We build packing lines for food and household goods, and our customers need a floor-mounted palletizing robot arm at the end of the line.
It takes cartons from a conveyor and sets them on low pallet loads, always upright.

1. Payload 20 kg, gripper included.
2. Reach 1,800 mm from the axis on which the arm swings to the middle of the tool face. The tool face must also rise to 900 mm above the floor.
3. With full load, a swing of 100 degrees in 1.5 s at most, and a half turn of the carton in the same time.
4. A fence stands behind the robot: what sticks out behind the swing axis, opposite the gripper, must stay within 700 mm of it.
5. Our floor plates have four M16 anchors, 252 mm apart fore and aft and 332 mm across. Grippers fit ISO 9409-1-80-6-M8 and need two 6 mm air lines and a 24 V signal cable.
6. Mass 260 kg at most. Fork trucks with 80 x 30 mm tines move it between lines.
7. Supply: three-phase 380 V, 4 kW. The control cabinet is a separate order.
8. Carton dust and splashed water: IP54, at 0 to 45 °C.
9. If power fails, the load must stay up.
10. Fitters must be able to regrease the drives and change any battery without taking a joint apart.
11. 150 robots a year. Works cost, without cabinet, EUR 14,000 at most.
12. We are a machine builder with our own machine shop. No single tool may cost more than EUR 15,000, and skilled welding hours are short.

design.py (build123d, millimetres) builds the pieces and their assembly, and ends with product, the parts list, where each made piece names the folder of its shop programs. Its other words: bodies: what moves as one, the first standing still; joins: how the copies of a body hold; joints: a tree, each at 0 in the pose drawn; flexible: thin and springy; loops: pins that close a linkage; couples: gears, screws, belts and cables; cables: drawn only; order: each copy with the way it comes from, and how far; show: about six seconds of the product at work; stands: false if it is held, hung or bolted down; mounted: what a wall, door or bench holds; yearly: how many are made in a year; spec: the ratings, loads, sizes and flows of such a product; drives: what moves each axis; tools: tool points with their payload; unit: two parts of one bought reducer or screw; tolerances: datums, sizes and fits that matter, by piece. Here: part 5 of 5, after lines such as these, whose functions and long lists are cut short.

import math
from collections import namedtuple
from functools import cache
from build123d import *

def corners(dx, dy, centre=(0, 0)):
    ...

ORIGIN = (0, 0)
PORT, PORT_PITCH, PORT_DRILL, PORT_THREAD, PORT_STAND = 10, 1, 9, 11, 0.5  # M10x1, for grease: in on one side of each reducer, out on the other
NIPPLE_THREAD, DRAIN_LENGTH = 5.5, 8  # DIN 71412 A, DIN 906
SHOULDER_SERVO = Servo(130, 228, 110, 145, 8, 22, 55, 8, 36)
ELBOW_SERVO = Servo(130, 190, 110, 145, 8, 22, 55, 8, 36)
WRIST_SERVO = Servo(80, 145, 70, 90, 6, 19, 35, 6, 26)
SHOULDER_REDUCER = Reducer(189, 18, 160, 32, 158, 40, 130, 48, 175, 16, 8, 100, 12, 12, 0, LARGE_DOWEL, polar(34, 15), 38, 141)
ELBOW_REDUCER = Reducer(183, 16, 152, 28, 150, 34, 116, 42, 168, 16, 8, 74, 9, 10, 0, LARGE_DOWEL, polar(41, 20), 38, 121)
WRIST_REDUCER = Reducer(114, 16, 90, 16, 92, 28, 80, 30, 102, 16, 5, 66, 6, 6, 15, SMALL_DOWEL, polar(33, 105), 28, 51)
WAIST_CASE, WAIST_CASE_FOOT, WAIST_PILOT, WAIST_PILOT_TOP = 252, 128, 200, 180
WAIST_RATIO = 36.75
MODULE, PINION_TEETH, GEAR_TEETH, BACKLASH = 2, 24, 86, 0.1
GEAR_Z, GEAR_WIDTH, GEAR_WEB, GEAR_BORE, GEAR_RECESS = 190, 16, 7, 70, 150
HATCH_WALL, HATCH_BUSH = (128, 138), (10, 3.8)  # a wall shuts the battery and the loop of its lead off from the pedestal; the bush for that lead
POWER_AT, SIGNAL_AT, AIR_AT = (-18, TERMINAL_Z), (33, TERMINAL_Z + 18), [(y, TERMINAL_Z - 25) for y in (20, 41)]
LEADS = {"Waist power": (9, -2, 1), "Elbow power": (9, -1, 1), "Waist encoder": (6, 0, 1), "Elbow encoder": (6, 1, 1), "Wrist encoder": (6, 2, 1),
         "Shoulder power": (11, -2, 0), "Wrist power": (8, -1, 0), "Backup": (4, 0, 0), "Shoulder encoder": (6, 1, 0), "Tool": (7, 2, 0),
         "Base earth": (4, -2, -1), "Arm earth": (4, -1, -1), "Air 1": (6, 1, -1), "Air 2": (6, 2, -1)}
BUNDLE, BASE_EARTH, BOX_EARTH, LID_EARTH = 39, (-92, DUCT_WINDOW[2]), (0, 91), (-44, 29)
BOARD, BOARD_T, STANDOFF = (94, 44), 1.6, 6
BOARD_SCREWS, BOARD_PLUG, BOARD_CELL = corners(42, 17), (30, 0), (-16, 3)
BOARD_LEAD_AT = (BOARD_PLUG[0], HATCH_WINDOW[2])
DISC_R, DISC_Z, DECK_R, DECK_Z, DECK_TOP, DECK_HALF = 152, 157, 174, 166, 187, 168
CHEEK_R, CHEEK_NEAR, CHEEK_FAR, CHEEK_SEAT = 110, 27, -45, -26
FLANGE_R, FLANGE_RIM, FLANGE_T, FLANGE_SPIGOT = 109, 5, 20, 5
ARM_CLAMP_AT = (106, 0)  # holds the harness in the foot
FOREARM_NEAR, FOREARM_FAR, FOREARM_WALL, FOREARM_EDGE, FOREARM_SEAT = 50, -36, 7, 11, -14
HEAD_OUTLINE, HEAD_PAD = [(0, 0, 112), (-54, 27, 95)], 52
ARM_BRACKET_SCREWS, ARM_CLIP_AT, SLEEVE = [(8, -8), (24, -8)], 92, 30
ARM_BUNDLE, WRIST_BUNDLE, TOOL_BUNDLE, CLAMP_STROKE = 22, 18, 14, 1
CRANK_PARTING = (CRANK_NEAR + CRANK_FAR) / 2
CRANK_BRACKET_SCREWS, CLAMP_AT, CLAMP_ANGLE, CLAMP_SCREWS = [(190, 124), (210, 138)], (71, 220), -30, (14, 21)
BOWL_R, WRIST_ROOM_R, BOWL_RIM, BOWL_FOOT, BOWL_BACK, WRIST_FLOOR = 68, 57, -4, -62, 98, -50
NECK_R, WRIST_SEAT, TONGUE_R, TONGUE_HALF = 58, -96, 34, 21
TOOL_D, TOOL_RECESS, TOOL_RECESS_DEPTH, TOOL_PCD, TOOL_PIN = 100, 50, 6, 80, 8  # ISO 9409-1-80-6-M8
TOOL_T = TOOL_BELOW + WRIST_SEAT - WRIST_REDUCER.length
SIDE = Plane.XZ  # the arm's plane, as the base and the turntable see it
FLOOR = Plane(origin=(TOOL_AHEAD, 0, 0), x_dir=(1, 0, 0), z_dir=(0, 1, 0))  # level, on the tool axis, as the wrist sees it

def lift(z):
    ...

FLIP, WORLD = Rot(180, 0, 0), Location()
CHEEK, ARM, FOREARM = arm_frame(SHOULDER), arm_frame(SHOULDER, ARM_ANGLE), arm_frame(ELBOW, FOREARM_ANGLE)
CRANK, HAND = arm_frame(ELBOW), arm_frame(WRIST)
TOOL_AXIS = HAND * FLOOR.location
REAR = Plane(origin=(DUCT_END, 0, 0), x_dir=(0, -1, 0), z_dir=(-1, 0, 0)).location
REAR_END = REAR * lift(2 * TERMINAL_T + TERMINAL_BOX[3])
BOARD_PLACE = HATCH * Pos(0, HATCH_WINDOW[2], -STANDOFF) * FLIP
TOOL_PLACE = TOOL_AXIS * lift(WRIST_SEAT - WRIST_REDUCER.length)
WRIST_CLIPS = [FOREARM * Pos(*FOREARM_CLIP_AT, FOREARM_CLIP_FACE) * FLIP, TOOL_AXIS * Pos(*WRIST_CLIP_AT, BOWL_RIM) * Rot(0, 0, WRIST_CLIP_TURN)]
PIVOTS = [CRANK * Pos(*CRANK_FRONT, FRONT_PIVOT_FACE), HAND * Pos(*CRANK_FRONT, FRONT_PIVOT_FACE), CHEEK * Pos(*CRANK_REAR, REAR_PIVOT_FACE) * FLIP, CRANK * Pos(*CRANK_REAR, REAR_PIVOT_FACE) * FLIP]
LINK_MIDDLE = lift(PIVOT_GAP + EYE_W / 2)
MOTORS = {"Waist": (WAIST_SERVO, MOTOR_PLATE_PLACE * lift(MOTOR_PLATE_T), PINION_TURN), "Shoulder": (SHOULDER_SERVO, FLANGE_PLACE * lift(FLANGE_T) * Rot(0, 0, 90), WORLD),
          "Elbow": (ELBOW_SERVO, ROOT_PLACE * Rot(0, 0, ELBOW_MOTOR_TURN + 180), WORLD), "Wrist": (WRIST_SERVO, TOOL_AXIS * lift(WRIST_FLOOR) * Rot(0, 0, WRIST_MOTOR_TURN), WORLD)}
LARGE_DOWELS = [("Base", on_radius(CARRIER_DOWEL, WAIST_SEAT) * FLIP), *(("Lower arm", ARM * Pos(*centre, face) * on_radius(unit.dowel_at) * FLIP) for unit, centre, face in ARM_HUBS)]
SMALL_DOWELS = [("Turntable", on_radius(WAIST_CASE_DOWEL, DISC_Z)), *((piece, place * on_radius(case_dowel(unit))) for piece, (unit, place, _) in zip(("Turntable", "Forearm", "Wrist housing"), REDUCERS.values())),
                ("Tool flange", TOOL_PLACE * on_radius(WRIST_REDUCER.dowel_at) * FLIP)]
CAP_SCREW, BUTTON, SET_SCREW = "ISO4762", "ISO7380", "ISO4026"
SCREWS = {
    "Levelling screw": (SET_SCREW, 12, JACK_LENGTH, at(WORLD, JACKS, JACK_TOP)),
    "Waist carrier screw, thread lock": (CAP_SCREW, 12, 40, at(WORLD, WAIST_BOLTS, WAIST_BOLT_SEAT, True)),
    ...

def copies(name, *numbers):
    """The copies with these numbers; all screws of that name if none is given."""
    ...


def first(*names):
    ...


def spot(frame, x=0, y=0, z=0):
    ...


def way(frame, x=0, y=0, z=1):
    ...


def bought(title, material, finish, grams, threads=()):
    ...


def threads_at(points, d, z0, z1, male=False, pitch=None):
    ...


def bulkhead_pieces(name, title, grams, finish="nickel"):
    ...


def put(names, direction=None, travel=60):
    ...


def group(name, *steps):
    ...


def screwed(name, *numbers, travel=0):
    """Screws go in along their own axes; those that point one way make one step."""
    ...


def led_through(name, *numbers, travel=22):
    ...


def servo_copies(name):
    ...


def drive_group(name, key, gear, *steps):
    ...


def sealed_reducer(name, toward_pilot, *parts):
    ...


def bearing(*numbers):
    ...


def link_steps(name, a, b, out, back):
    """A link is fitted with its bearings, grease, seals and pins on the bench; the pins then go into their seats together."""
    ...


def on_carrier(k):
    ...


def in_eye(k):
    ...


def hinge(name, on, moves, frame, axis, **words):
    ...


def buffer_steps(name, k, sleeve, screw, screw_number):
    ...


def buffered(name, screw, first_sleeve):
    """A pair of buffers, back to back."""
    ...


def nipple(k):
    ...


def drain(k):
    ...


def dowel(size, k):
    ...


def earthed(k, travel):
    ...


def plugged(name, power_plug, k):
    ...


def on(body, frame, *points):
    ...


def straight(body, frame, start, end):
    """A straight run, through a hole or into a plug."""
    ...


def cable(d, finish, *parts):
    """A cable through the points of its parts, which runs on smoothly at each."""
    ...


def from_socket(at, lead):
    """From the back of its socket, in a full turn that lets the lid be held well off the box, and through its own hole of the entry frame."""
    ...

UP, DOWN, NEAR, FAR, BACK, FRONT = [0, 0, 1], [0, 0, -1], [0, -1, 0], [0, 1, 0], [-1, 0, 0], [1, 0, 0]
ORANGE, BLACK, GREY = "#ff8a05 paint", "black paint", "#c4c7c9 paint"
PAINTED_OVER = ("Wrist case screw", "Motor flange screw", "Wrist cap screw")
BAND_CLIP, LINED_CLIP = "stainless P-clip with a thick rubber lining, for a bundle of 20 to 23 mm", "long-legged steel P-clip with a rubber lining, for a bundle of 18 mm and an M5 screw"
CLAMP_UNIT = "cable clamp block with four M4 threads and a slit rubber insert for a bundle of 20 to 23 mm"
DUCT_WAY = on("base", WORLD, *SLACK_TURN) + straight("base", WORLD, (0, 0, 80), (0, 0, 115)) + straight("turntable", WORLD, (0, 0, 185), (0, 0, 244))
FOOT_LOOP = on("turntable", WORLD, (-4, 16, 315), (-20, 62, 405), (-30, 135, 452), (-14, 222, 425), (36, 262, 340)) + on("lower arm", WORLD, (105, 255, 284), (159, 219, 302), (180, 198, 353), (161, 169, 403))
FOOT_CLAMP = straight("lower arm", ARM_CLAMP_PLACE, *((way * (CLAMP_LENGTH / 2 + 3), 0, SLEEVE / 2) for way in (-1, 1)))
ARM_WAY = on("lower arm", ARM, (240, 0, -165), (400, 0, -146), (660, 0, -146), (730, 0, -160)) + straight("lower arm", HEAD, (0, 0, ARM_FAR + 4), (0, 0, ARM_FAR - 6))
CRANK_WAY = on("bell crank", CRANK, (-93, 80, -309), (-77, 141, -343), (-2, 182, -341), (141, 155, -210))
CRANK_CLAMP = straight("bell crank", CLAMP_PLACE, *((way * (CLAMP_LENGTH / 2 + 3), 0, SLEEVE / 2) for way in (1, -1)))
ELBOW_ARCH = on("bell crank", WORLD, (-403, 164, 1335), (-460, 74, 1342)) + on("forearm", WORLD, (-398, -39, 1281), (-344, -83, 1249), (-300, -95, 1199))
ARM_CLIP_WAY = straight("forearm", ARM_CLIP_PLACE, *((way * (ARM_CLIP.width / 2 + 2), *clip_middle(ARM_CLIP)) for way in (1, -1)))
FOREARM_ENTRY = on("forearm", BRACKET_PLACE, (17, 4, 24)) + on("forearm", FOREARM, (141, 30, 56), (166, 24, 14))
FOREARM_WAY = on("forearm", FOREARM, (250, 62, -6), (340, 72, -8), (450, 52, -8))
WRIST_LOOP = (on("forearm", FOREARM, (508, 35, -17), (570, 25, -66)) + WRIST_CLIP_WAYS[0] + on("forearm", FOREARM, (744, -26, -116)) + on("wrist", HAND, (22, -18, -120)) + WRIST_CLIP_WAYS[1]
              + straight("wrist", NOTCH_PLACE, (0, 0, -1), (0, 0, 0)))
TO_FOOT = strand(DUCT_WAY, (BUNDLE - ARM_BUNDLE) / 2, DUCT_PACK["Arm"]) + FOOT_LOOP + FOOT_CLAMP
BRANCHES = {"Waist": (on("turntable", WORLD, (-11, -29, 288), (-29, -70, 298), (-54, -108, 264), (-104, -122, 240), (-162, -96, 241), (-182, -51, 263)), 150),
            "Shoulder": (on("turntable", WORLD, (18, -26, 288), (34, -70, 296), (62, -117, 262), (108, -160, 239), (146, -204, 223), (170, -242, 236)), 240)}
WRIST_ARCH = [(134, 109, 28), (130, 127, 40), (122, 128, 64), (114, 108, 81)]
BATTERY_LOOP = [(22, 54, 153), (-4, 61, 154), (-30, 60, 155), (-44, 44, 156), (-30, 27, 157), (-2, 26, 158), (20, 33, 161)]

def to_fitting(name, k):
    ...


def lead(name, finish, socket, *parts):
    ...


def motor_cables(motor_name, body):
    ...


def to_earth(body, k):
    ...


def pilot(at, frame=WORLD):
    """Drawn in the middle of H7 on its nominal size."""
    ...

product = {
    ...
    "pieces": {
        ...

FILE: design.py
        "Drain plug": bought("taper screw plug DIN906 M10x1, steel, hexagon socket 5", "mild steel S235", "blackened steel", 3.9,
                             [{**thread, "taper": "1:16"} for thread in threads_at([ORIGIN], PORT, 0, -DRAIN_LENGTH, True, PORT_PITCH)]),
        "Band clip": bought(BAND_CLIP, "stainless steel 304", "stainless steel", 9), "Band clip lining": bought(BAND_CLIP, "rubber NBR", "black rubber", 5),
        "Wrist clip": bought(LINED_CLIP, "mild steel S235", "zinc steel", 9), "Wrist clip lining": bought(LINED_CLIP, "rubber NBR", "black rubber", 1.6),
        "Harness clamp": bought(CLAMP_UNIT, "PA6", "black plastic", 45, threads_at(corners(*CLAMP_SCREWS), 4, 0, 12)), "Clamp insert": bought(CLAMP_UNIT, "rubber NBR", "black rubber", 26),
        "Wrist bush": bought("slit push-in sealing bush for a 25 mm hole and a bundle of 14 mm", "rubber NBR", "black rubber", 2.7),
        "Wrist grommet": bought("slit slide-in grommet for a 24 mm notch and a bundle of 18 mm", "rubber NBR", "black rubber", 2.6),
        "Board standoff": bought("weld standoff M3 x 6", "mild steel S235", "steel", 1, threads_at([ORIGIN], 3, STANDOFF, 0)),
        "Levelling washer": {"bought": "ISO7089 M12"}, "Levelling nut": {"bought": "ISO4032 M12"},
        **bulkhead_pieces("Power socket", "circular power socket M50, 600 V, 8 poles of 35 A and 17 of 20 A, keyed", 300), **bulkhead_pieces("Signal socket", "circular signal socket M25, 37 poles, keyed", 90),
        **bulkhead_pieces("Air fitting", "push-in bulkhead union for 6 mm tube", 28), **bulkhead_pieces("Tool socket", "circular tool socket M20, 12 poles, 24 V, with cap", 70),
        **{name: {"bought": f"{standard} M{d}x{length}", "finish": ORANGE if name in PAINTED_OVER else "stainless steel" if standard == BUTTON else "blackened steel"} for name, (standard, d, length, _) in SCREWS.items()},
    },
    "bodies": {
        "base": first("Base"),
        "turntable": [*first("Turntable", "Waist reducer case", "Stop pin", "Cable tube", "Harness collar clamp", "Waist motor plate", "Waist motor O-ring", "Waist motor box", "Waist box lid", "Plug box", "Plug box ring", "Plug box gasket", "Plug box lid", "Waist O-ring", "Shoulder O-ring", "Shoulder motor flange",
                             "Shoulder shroud", "Shoulder lid ring", "Shoulder lid gasket", "Shoulder lid", "Shoulder reducer case"), *servo_copies("Waist"), *servo_copies("Shoulder"), *on_carrier(3),
                      *copies("Pocket plate", 1, 2), *copies("Fork pocket", 1, 2), *copies("Pocket end plate", 1, 2), *copies("Drain plug", 1, 2), *copies("Small dowel", 1, 2), *copies("Power plug", 1, 2), *copies("Encoder plug", 1, 2),
                      *first("Cable bush", "Shoulder cable bush"), *copies("Arm motor screw", 1, 2, 3, 4), *copies("Reducer case screw", *range(1, 17)),
                      *(c for name in ("Waist case screw", "Cable tube screw, thread lock", "Motor plate screw, thread lock", "Waist motor screw", "Motor flange screw", "Shroud screw, thread lock", "Box screw, thread lock", "Shoulder lid screw, thread lock", "Plug box screw, thread lock", "Pocket screw") for c in copies(name))],
        "centre gear": [*first("Centre gear", "Waist reducer input"), *copies("Centre gear screw, thread lock")],
        "waist rotor": [*first("Waist rotor", "Waist pinion", "Shaft key", "Shaft screw, thread lock"), "End washer-5"],
        "lower arm": [*first("Lower arm", "Shoulder reducer output", "Elbow reducer output", "Crank bearing inner ring", "Head grommet", "Shoulder screw ring", "Elbow screw ring"),
                      *copies("Head cover", 1, 2), *copies("Hub O-ring", 1, 2), *copies("Large dowel", 2, 3), *copies("Grease nipple", 2, 3),
                      "Harness clamp-2", "Clamp insert-2", "Toothed washer-2", "Earth terminal-2", "Earth lead screw-2", *copies("Access plate", 1, 2), *copies("Buffer", 1, 2), *copies("Buffer sleeve", 1, 2), *copies("Buffer screw", 1, 2),
                      *(c for name in ("Shoulder output screw", "Elbow output screw", "Access plate screw, thread lock", "Arm clamp screw", "Head cover screw, thread lock") for c in copies(name))],
        "shoulder rotor": [*first("Shoulder rotor", "Shoulder input gear"), "Shaft key-2", "Shaft screw, thread lock-2"],
        "forearm": [*first("Forearm", "Elbow reducer case", "Elbow root plate", "Elbow shroud", "Elbow lid ring", "Elbow lid gasket", "Elbow lid", "Forearm bracket", "Band clip", "Clip screw, thread lock", "Elbow O-ring"), *servo_copies("Elbow"),
                    "Buffer-3", "Buffer sleeve-7", "Buffer screw-5", *first("Band clip lining", "Wrist clip", "Wrist clip lining", "Wrist clip screw, thread lock"),
                    *copies("Bearing outer ring", 9, 10), *copies("Wrist seal", 1, 2), *copies("Wrist cap", 1, 2), *copies("Wrist shim", 1, 2), "Drain plug-3", "Small dowel-3", "Power plug-3", "Encoder plug-3", "Cable bush-2", *copies("Arm motor screw", 5, 6, 7, 8), *copies("Bracket screw", 1, 2),
                    *copies("Reducer case screw", *range(17, 33)), *copies("Root plate screw"), *copies("Elbow lid screw, thread lock"), *copies("Wrist cap screw")],
        "elbow rotor": [*first("Elbow rotor", "Elbow input gear"), "Shaft key-3", "Shaft screw, thread lock-3"],
        "bell crank": [*first("Bell crank", "Crank bearing outer ring", "Bearing retainer", "Crank bracket", "Harness clamp", "Clamp insert"), *on_carrier(1), *on_carrier(4), *copies("Elbow buffer", 1, 2), *copies("Buffer sleeve", 3, 4), *copies("Buffer screw", 3, 4),
                       *copies("Retainer screw, thread lock"), *copies("Bracket screw", 3, 4), *copies("Clamp screw")],
        "upper link": ["Upper link-1", *in_eye(1), *in_eye(2)],
        "rear link": ["Rear link-1", *in_eye(3), *in_eye(4)],
        "wrist": [*first("Wrist housing", "Wrist pin", "Wrist pin screw, thread lock", "Wrist reducer case", "Wrist cover", "Seam strip", "Wrist lid", "Fitting plate", "Tool socket", "Tool socket nut", "Wrist bush", "Wrist grommet",
                         "Wrist O-ring", "Clinch nut", "Cover stay screw", "Wrist power plug", "Tool plug"), "Encoder plug-4", "Small dowel-4", "Grease nipple-4", *copies("Air elbow", 1, 2),
                  "Wrist clip-2", "Wrist clip lining-2", "Wrist clip screw, thread lock-2",
                  *servo_copies("Wrist"), *on_carrier(2), *copies("Bearing inner ring", 9, 10), *copies("Air fitting", 3, 4), *copies("Air fitting nut", 3, 4),
                  *(c for name in ("Wrist case screw", "Wrist motor screw", "Wrist cover screw", "Seam screw, thread lock", "Fitting plate screw", "Lip screw, thread lock") for c in copies(name))],
        "flange": [*first("Tool flange", "Wrist reducer output"), "Small dowel-5", "Drain plug-4", *copies("Tool flange screw, thread lock"), *copies("Earthing screw")],
        "flange rotor": [*first("Wrist rotor", "Wrist input gear", "Wrist shaft screw, thread lock"), "Shaft key-4"],
    },

    # Motor flanges, motor plates and the cable tube's flange are set in liquid gasket, which is not drawn
    "joins": [
        *([*first(a, b), "weld"] for a, b in (("Terminal flange", "Terminal box"), ("Terminal box", "Terminal box ring"), ("Waist motor box", "Waist box lid"), ("Waist motor box", "Plug box"), ("Plug box", "Plug box ring"),
                                              ("Shoulder shroud", "Shoulder lid ring"), ("Elbow shroud", "Elbow lid ring"), ("Elbow shroud", "Elbow root plate"), ("Wrist cover", "Wrist lid"), ("Wrist cover", "Seam strip"))),  # TIG
        *([f"Fork pocket-{k}", f"{plate}-{k}", "weld"] for plate in ("Pocket plate", "Pocket end plate") for k in (1, 2)),  # MAG
        *([standoff, "Side plate-1", "weld"] for standoff in copies("Board standoff", 1, 2, 3, 4)),  # stud welds
        *([f"Pivot cap-{k + 1}", f"{piece}-1", "press"] for k, piece in enumerate(("Upper link", "Upper link", "Rear link", "Rear link", "Bell crank", "Wrist housing", "Turntable", "Bell crank"))),
        *([f"Bearing outer ring-{k + 1}", f"{piece}-1", "press"] for k, piece in enumerate(4 * ["Upper link"] + 4 * ["Rear link"])),
        *([f"Pivot circlip-{k + 1}", f"{piece}-1", "snap"] for k, piece in enumerate(2 * ["Upper link"] + 2 * ["Rear link"])),
        *([f"Pivot seal-{k + 1}", f"{piece}-1", "press"] for k, piece in enumerate(2 * ["Upper link"] + 2 * ["Rear link"])),
        *([ring_copy, "Wrist pin-1", "press"] for ring_copy in copies("Bearing inner ring", 9, 10)),
        *([seal, "Forearm-1", "press"] for seal in copies("Wrist seal", 1, 2)),
        *([bush, f"{piece}-1", "press"] for bush, piece in (("Cable bush-1", "Plug box"), ("Shoulder cable bush-1", "Shoulder shroud"), ("Cable bush-2", "Elbow root plate"))),
        *([f"{size} dowel-{k + 1}", f"{piece}-1", "press"] for size, rows in (("Large", LARGE_DOWELS), ("Small", SMALL_DOWELS)) for k, (piece, _) in enumerate(rows)),
        *([f"Buffer sleeve-{2 * row + k}", f"{piece}-{k}", "press"] for row, piece in enumerate(("Buffer", "Elbow buffer", "Waist buffer")) for k in (1, 2)),
        ["Buffer sleeve-7", "Buffer-3", "press"], ["Wrist bush-1", "Wrist lid-1", "press"], ["Wrist grommet-1", "Wrist cover-1", "press"],
        ["Sealing bush-1", "Base-1", "press"], ["Clinch nut-1", "Wrist cover-1", "press"], ["Clinch nut-2", "Connector plate-1", "press"], ["Stop pin-1", "Turntable-1", "press"],
        ["Harness collar clamp-1", "Cable tube-1", "clamp"], ["Wrist pin-1", "Wrist housing-1", "press"], ["Tube seal-1", "Base-1", "press"], ["Crank bearing inner ring-1", "Lower arm-1", "press"],
    ],
    # Shoulder and elbow reach the ends of their ranges only together: the controller keeps the forearm between 102 degrees down and level,
    # just short of its buffers. The two ranges are listed each by itself
    "joints": [
        hinge("waist", "base", "turntable", lift(150), UP, range=[-170, 170]),
        hinge("shoulder", "turntable", "lower arm", CHEEK * lift(CHEEK_SEAT), FAR, range=[-2, 115], after={"elbow": 29}),
        hinge("elbow", "lower arm", "forearm", CRANK * lift(FOREARM_SEAT), NEAR, range=[-2, 125], after={"shoulder": 86}),
        hinge("bell crank", "lower arm", "bell crank", CRANK * lift(CRANK_PARTING), NEAR),
        hinge("rear link", "turntable", "rear link", PIVOTS[2] * LINK_MIDDLE, NEAR),
        hinge("upper link", "bell crank", "upper link", PIVOTS[0] * LINK_MIDDLE, NEAR),
        hinge("wrist pivot", "forearm", "wrist", HAND, NEAR),
        hinge("flange", "wrist", "flange", TOOL_AXIS * lift(WRIST_SEAT), UP, range=[-360, 360]),
        hinge("centre gear", "turntable", "centre gear", lift(GEAR_Z), UP),
        hinge("waist rotor", "turntable", "waist rotor", MOTORS["Waist"][1], UP),
        hinge("shoulder rotor", "turntable", "shoulder rotor", MOTORS["Shoulder"][1], FAR),
        hinge("elbow rotor", "forearm", "elbow rotor", MOTORS["Elbow"][1], NEAR),
        hinge("flange rotor", "wrist", "flange rotor", MOTORS["Wrist"][1], UP),
    ],
    "loops": [{"between": ["rear link", "bell crank"], "at": spot(PIVOTS[3] * LINK_MIDDLE), "axis": NEAR}, {"between": ["upper link", "wrist"], "at": spot(PIVOTS[1] * LINK_MIDDLE), "axis": NEAR}],
    "couples": [
        {"follows": "centre gear", "drive": "waist", "ratio": -WAIST_RATIO, "between": first("Waist reducer input", "Waist reducer carrier"), "unit": True},
        {"follows": "waist rotor", "drive": "centre gear", "ratio": -GEAR_TEETH / PINION_TEETH, "between": first("Waist pinion", "Centre gear")},
        {"follows": "shoulder rotor", "drive": "shoulder", "ratio": SHOULDER_REDUCER.ratio, "between": first("Shoulder input gear", "Shoulder reducer output"), "unit": True},
        {"follows": "elbow rotor", "drive": "elbow", "ratio": -ELBOW_REDUCER.ratio, "between": first("Elbow input gear", "Elbow reducer output"), "unit": True},
        {"follows": "flange rotor", "drive": "flange", "ratio": WRIST_REDUCER.ratio, "between": first("Wrist input gear", "Wrist reducer output"), "unit": True},
    ],
    "drives": [{"joint": joint, "by": first(f"{name} motor", f"{name} rotor"), "rated": rated, "peak": peak, "speed": speed, "brake": True}
               for joint, name, rated, peak, speed in (("waist", "Waist", 450, 1200, 223), ("shoulder", "Shoulder", 1000, 2500, 210), ("elbow", "Elbow", 600, 1500, 235), ("flange", "Wrist", 95, 200, 435))],
    "tools": [{"on": "Tool flange-1", "at": spot(TOOL_PLACE, TOOL_PCD / 2 - 8, 0, -TOOL_T), "payload_kg": 20}],  # the load is taken off the flange's axis, as a gripper's is
    # Rails; all but the backup come from the cabinet, which holds the four drives, their fuses and the safety relay, and is not drawn:
    #   motor phases  380 V, from drives 1 to 4: 14, 30, 19 and 7 A peak, with earth, in each motor's power cable (1, 1.5, 1 and 0.5 mm2) from the power socket
    #   earth         each motor's own core earths the casting that carries it; four 2.5 mm2 leads from the power socket earth base, lower arm, terminal box and its lid
    #   brakes        24 V, 1 A each, from the drives' brake outputs, in the same cables; the stop circuit cuts drives and brakes
    #   encoders      5 V, 0.2 A each, with RS-485 and the thermistor, to each drive, in a 6 mm cable from the signal socket
    #   backup        3.6 V, 0.2 mA, from the battery board to the signal socket's backup poles, and on in the encoder cables
    #   tool          24 V, 2 A and eight signals, from the cabinet's inputs and outputs to the tool socket
    #   air           0.6 MPa, two 6 mm tubes from the terminal box to the wrist
    "cables": [
        *motor_cables("Waist", "turntable"), *motor_cables("Shoulder", "turntable"), *motor_cables("Elbow", "forearm"), *motor_cables("Wrist", "wrist"),
        *(lead(f"Air {k + 1}", "black plastic", AIR_AT[k], to_fitting(f"Air {k + 1}", k)) for k in (0, 1)),
        lead("Tool", "black rubber", SIGNAL_AT, to_fitting("Tool", 2)),
        lead("Base earth", "green plastic", POWER_AT, on("base", REAR, (-27, 39, -52), (-48, 58, -55), (-57, 60, -13)), to_earth("base", 1)),
        lead("Arm earth", "green plastic", POWER_AT, TO_FOOT, on("lower arm", ARM, (168, 0, -156), (140, 8, -129), (72, 36, -133), (28, 47, -141)), to_earth("lower arm", 2)),
        cable(4, "green plastic", from_socket(POWER_AT, "Waist power")[:-2], on("base", REAR, (-19, 73, 47), (25, 87, 51), (33, 91, 31)), to_earth("base", 3)),
        cable(4, "green plastic", straight("base", REAR_END, (*POWER_AT, -12), (*POWER_AT, -24)), on("base", REAR_END, (-10, 50, -44), (0, 34, -40), (-8, 28, -16)), to_earth("base", 4)),
        lead("Backup", "black rubber", SIGNAL_AT, on("base", WORLD, (-190, 0, 70), (-90, -20, 72), (4, -70, 66)), straight("base", SIDE.location, (*BOARD_LEAD_AT, HATCH_WALL[0] - 8), (*BOARD_LEAD_AT, HATCH_WALL[1] + 2)),
             on("base", SIDE.location, *BATTERY_LOOP), straight("base", BOARD_PLACE, (*BOARD_PLUG, BOARD_T + 8), (*BOARD_PLUG, BOARD_T))),
        # the sleeves, from clamp to clamp
        cable(BUNDLE, "black fabric", DUCT_WAY[:-2]), cable(SLEEVE, "black fabric", FOOT_LOOP, FOOT_CLAMP[:1]), cable(SLEEVE, "black fabric", ARM_WAY[-2:], CRANK_WAY, CRANK_CLAMP[:1]),
        cable(SLEEVE, "black fabric", CRANK_CLAMP[1:], ELBOW_ARCH, ARM_CLIP_WAY[:1]), cable(SLEEVE, "black fabric", ARM_CLIP_WAY[1:], FOREARM_ENTRY),
        cable(WRIST_BUNDLE + 0.5, "black fabric", FOREARM_WAY[-1:], WRIST_LOOP), cable(WRIST_BUNDLE, "black fabric", on("wrist", HAND, *WRIST_ARCH)),
        *(cable(LEADS[f"{name} power"][0] + 8, "black fabric", branch) for name, (branch, _) in BRANCHES.items()),
    ],
    "order": [
        put(first("Base")), *screwed("Levelling screw"), put(copies("Levelling washer", 1, 2, 3, 4), UP, 35), put(copies("Levelling nut", 1, 2, 3, 4), UP, 35),
        put(first("Harness guide"), UP, 45), put(first("Tube seal"), UP, 30), put(first("Carrier O-ring"), UP, 20), dowel("Large", 1), nipple(1), *buffered("Waist buffer", "Waist buffer screw", 5),
        sealed_reducer("Waist", UP, "carrier", "case", "input"),
        group("turntable", put(["@waist reducer"]), put(first("Centre gear"), UP, 30), *screwed("Centre gear screw, thread lock"),
              group("turntable casting", put(first("Turntable")), put(first("Stop pin"), DOWN, 35), dowel("Small", 1), dowel("Small", 2), drain(1), drain(2)), put(["@turntable casting"], UP, 100), *screwed("Waist case screw")),
        put(["@turntable"], UP, 100), *screwed("Waist carrier screw, thread lock"),
        put(first("Cable tube"), UP, 140), *screwed("Cable tube screw, thread lock", travel=300), put(first("Harness collar clamp"), UP, 20),
        sealed_reducer("Shoulder", NEAR, "case", "output"), put(["@shoulder reducer"], FAR, 80), *screwed("Reducer case screw", *range(1, 17)),
        put(first("Shoulder motor flange"), NEAR, 30), *screwed("Motor flange screw"),
        group("lower arm", put(first("Lower arm")), *buffered("Buffer", "Buffer screw", 1), dowel("Large", 2), dowel("Large", 3), put(copies("Hub O-ring", 1, 2), NEAR, 10), nipple(2), nipple(3)),
        put(["@lower arm"], FAR, 120), put(first("Shoulder screw ring"), FAR, 130), *screwed("Shoulder output screw"),
        drive_group("Shoulder", 2, "Shoulder input gear", *screwed("Shaft screw, thread lock", 2)), put(["@shoulder drive"], NEAR, 120), *screwed("Arm motor screw", 1, 2, 3, 4),
        group("shoulder shroud", put(first("Shoulder shroud")), put(first("Shoulder lid ring"), NEAR, 20)), put(["@shoulder shroud"], NEAR, 270), *screwed("Shroud screw, thread lock"),
        put(first("Waist motor plate"), UP, 30), *screwed("Motor plate screw, thread lock"), put(first("Waist motor O-ring"), UP, 20),
        drive_group("Waist", 1, "Waist pinion", put(["End washer-5"], DOWN, 15), *screwed("Shaft screw, thread lock", 1)), put(["@waist drive"], UP, 100), *screwed("Waist motor screw"),
        # the harness comes finished and tested, with plugs at the motors' ends and crimped contacts on its tails; the tails go down the waist tube and out of the duct, and last snap into the sockets
        put(first("Duct plate"), BACK, 20), *screwed("Duct screw"), put(copies("Access plate", 1, 2), NEAR, 400), *screwed("Access plate screw, thread lock"),
        group("bell crank", put(first("Bell crank")), put(first("Crank bearing outer ring", "Crank bearing inner ring"), NEAR, 30), put(first("Bearing retainer"), NEAR, 20), *screwed("Retainer screw, thread lock"),
              *buffered("Elbow buffer", "Buffer screw", 3), put(first("Crank bracket"), FAR, 20), *screwed("Bracket screw", 3, 4)),
        put(["@bell crank"], NEAR, 100), *link_steps("Rear link", 3, 4, FAR, NEAR),
        sealed_reducer("Elbow", NEAR, "case", "output"),
        group("forearm", put(first("Forearm")), dowel("Small", 3), drain(3), *buffer_steps("Buffer", 3, 7, "Buffer screw", 5), put(["@elbow reducer"], FAR, 80), *screwed("Reducer case screw", *range(17, 33))),
        put(["@forearm"], NEAR, 120), put(first("Elbow screw ring"), FAR, 130), *screwed("Elbow output screw"),
        drive_group("Elbow", 3, "Elbow input gear", *screwed("Shaft screw, thread lock", 3)), put(["@elbow drive"], NEAR, 120), *screwed("Arm motor screw", 5, 6, 7, 8),
        drive_group("Wrist", 4, "Wrist input gear", *screwed("Wrist shaft screw, thread lock")),
        sealed_reducer("Wrist", UP, "case", "output"), group("tool flange", put(first("Tool flange")), dowel("Small", 5), *screwed("Earthing screw")),
        group("wrist", put(first("Wrist housing")), dowel("Small", 4), nipple(4), *screwed("Lip screw, thread lock"), put(["@wrist reducer"], DOWN, 40), *screwed("Wrist case screw"), drain(4),
              put(["@tool flange"], DOWN, 20), *screwed("Tool flange screw, thread lock"), put(["@wrist drive"], UP, 260), *screwed("Wrist motor screw")),
        put(["@wrist"], FRONT, 120), put(first("Wrist pin"), NEAR, 140), *screwed("Wrist pin screw, thread lock"),
        # both bearings are pressed on while the pin's other end is still open to the anvil
        *(step for k, out in ((1, NEAR), (2, FAR)) for step in (put(copies("Wrist seal", k), out, 40), put(bearing(8 + k), out, 30))),
        *(put(copies(name, k), out, 20) for k, out in ((1, NEAR), (2, FAR)) for name in ("Wrist shim", "Wrist cap")), *screwed("Wrist cap screw"),
        # the harness is led on to the wrist and plugged; then all is closed
        *earthed(1, 20), *earthed(2, 130), *plugged("Wrist", "Wrist power plug-1", 4),
        *(put([f"Wrist clip-{k}", f"Wrist clip lining-{k}"], way(WRIST_CLIPS[k - 1]), 30) for k in (1, 2)), *screwed("Wrist clip screw, thread lock"),
        group("wrist cover", put(first("Wrist cover")), put(first("Clinch nut"), FAR, 10), put(first("Seam strip"), UP, 110), put(first("Wrist lid"), UP, 20), *screwed("Seam screw, thread lock"), put(first("Wrist grommet"), DOWN, 30)),
        put(["@wrist cover"], UP, 220), *screwed("Wrist cover screw"), *screwed("Cover stay screw"), put(first("Wrist bush"), UP, 15),
        put(first("Fitting plate"), NEAR, 30), *screwed("Fitting plate screw"), *led_through("Air fitting", 3, 4), *led_through("Tool socket", 1), put(copies("Air elbow", 1, 2), BACK, 10), put(first("Tool plug"), BACK, 10),
        *link_steps("Upper link", 1, 2, NEAR, FAR),
        {"put": ["Harness clamp-2", "Clamp insert-2"], "path": [way(ARM, -ARM_CLAMP_AT[0], 0, 0), way(ARM, z=-60)]}, *screwed("Arm clamp screw"),
        put(first("Harness clamp", "Clamp insert"), FAR, 40), *screwed("Clamp screw"),
        put(first("Forearm bracket"), NEAR, 20), *screwed("Bracket screw", 1, 2), put(first("Band clip", "Band clip lining"), NEAR, 20), *screwed("Clip screw, thread lock"),
        group("head cover", put(first("Head cover")), put(first("Head grommet"), way(ARM, -1, 0, 0), 50), put(["Head cover-2"], way(ARM, -1, 0, 0), 30)), put(["@head cover"], FAR, 20), *screwed("Head cover screw, thread lock"),
        group("waist box", put(first("Waist motor box")), put(first("Waist box lid"), UP, 20), put(first("Plug box"), BACK, 20), put(first("Plug box ring"), BACK, 20)),
        # each motor's plugs go through the hole in its cover; the slit bush then closes the hole round their leads
        put(["@waist box"], UP, 250), *screwed("Box screw, thread lock"),
        {"put": ["Power plug-1"], "path": [[-10, 0, 0], [0, 0, 10], [-70, 0, 0]]}, put(["Encoder plug-1"], BACK, 8), put(first("Cable bush"), DOWN, 20),
        put(first("Plug box gasket"), BACK, 20), put(first("Plug box lid"), BACK, 20), *screwed("Plug box screw, thread lock"), *plugged("Shoulder", "Power plug-2", 2), put(first("Shoulder cable bush"), DOWN, 20),
        put(first("Shoulder lid gasket"), NEAR, 20), put(first("Shoulder lid"), NEAR, 20), *screwed("Shoulder lid screw, thread lock"),
        group("elbow shroud", put(first("Elbow shroud")), put(first("Elbow root plate"), FAR, 20), put(first("Elbow lid ring"), NEAR, 20),
              {"put": ["Cable bush-2"], "path": [[0, -20, 0], [-40, 0, 30], [0, -200, 0]]}), put(["@elbow shroud"], NEAR, 220), *screwed("Root plate screw"), *plugged("Elbow", "Power plug-3", 3),
        put(first("Elbow lid gasket"), NEAR, 20), put(first("Elbow lid"), NEAR, 20), *screwed("Elbow lid screw, thread lock"),
        *(step for k, out in ((1, NEAR), (2, FAR)) for step in (group(f"fork pocket {k}", put(copies("Pocket plate", k)), put(copies("Fork pocket", k), out, 20), put(copies("Pocket end plate", k), FRONT, 20)), put([f"@fork pocket {k}"], out, 30))), *screwed("Pocket screw"),
        group("terminal box", put(first("Terminal box")), put(first("Terminal box ring"), BACK, 20), put(first("Terminal flange"), FRONT, 20), put(first("Cable entry frame"), FRONT, 20), *screwed("Entry frame screw, thread lock"), *earthed(3, 140)),
        put(["@terminal box"], BACK, 30), *screwed("Terminal screw"),
        group("connector plate", put(first("Connector plate")), put(["Clinch nut-2"], BACK, 10), *led_through("Power socket", 1), *led_through("Signal socket", 1), *led_through("Air fitting", 1, 2), *earthed(4, 25)),
        put(first("Terminal box gasket"), BACK, 20), put(["@connector plate"], BACK, 40), *screwed("Connector plate screw, thread lock"),
        group("battery hatch", put(first("Side plate")), put(copies("Board standoff", 1, 2, 3, 4), FAR, 10), put(first("Battery board"), FAR, 20), *screwed("Board screw")),
        put(first("Sealing bush"), NEAR, 50), put(first("Side plate gasket"), NEAR, 10), put(copies("Gasket spacer", 1, 2, 3, 4), NEAR, 10), put(["@battery hatch"], NEAR, 50), *screwed("Side plate screw"),
        # with the robot bolted to its stand, the harness is laid in its loose turn and the pedestal is closed
        put(first("Bottom plate gasket"), DOWN, 15), put(copies("Gasket spacer", *range(5, 13)), DOWN, 15), put(first("Bottom plate"), DOWN, 15), *screwed("Bottom plate screw, thread lock"),
    ],
    "show": [{"move": {"shoulder": 62, "elbow": 48}, "seconds": 1.2}, {"move": {"shoulder": 76, "elbow": 44}, "seconds": 0.6}, {"move": {"shoulder": 50, "elbow": 62}, "seconds": 0.8},
             {"move": {"waist": -100, "flange": 180}, "seconds": 1.2}, {"move": {"shoulder": 88, "elbow": 82}, "seconds": 1}, {"move": {"shoulder": 45, "elbow": 50}, "seconds": 0.8},
             {"move": {"waist": 0, "shoulder": 0, "elbow": 0, "flange": 0}, "seconds": 1.2}],
    "tolerances": {
        "Turntable": {"features": [pilot((WAIST_PILOT / 2, 0, DISC_Z + 15)), pilot((SHOULDER_REDUCER.pilot / 2, 0, 0), CHEEK)]},
        "Shoulder motor flange": {"features": [pilot((SHOULDER_SERVO.pilot / 2, 0, FLANGE_T / 2))]},
        "Forearm": {"features": [pilot((ELBOW_REDUCER.pilot / 2, 0, 0)), pilot((ELBOW_SERVO.pilot / 2, 0, HEAD_PAD - 10))]},
        "Wrist housing": {"features": [pilot((WRIST_REDUCER.pilot / 2, 0, WRIST_SEAT + 8), FLOOR.location), pilot((WRIST_SERVO.pilot / 2, 0, WRIST_FLOOR - 8), FLOOR.location)]},
    },
    "stands": False,
    "mounted": ["Base-1"],
    "spec": {"grams": 230000, "volts": 380, "watts": 4000, "ip": 54, "celsius": [0, 45]},
}
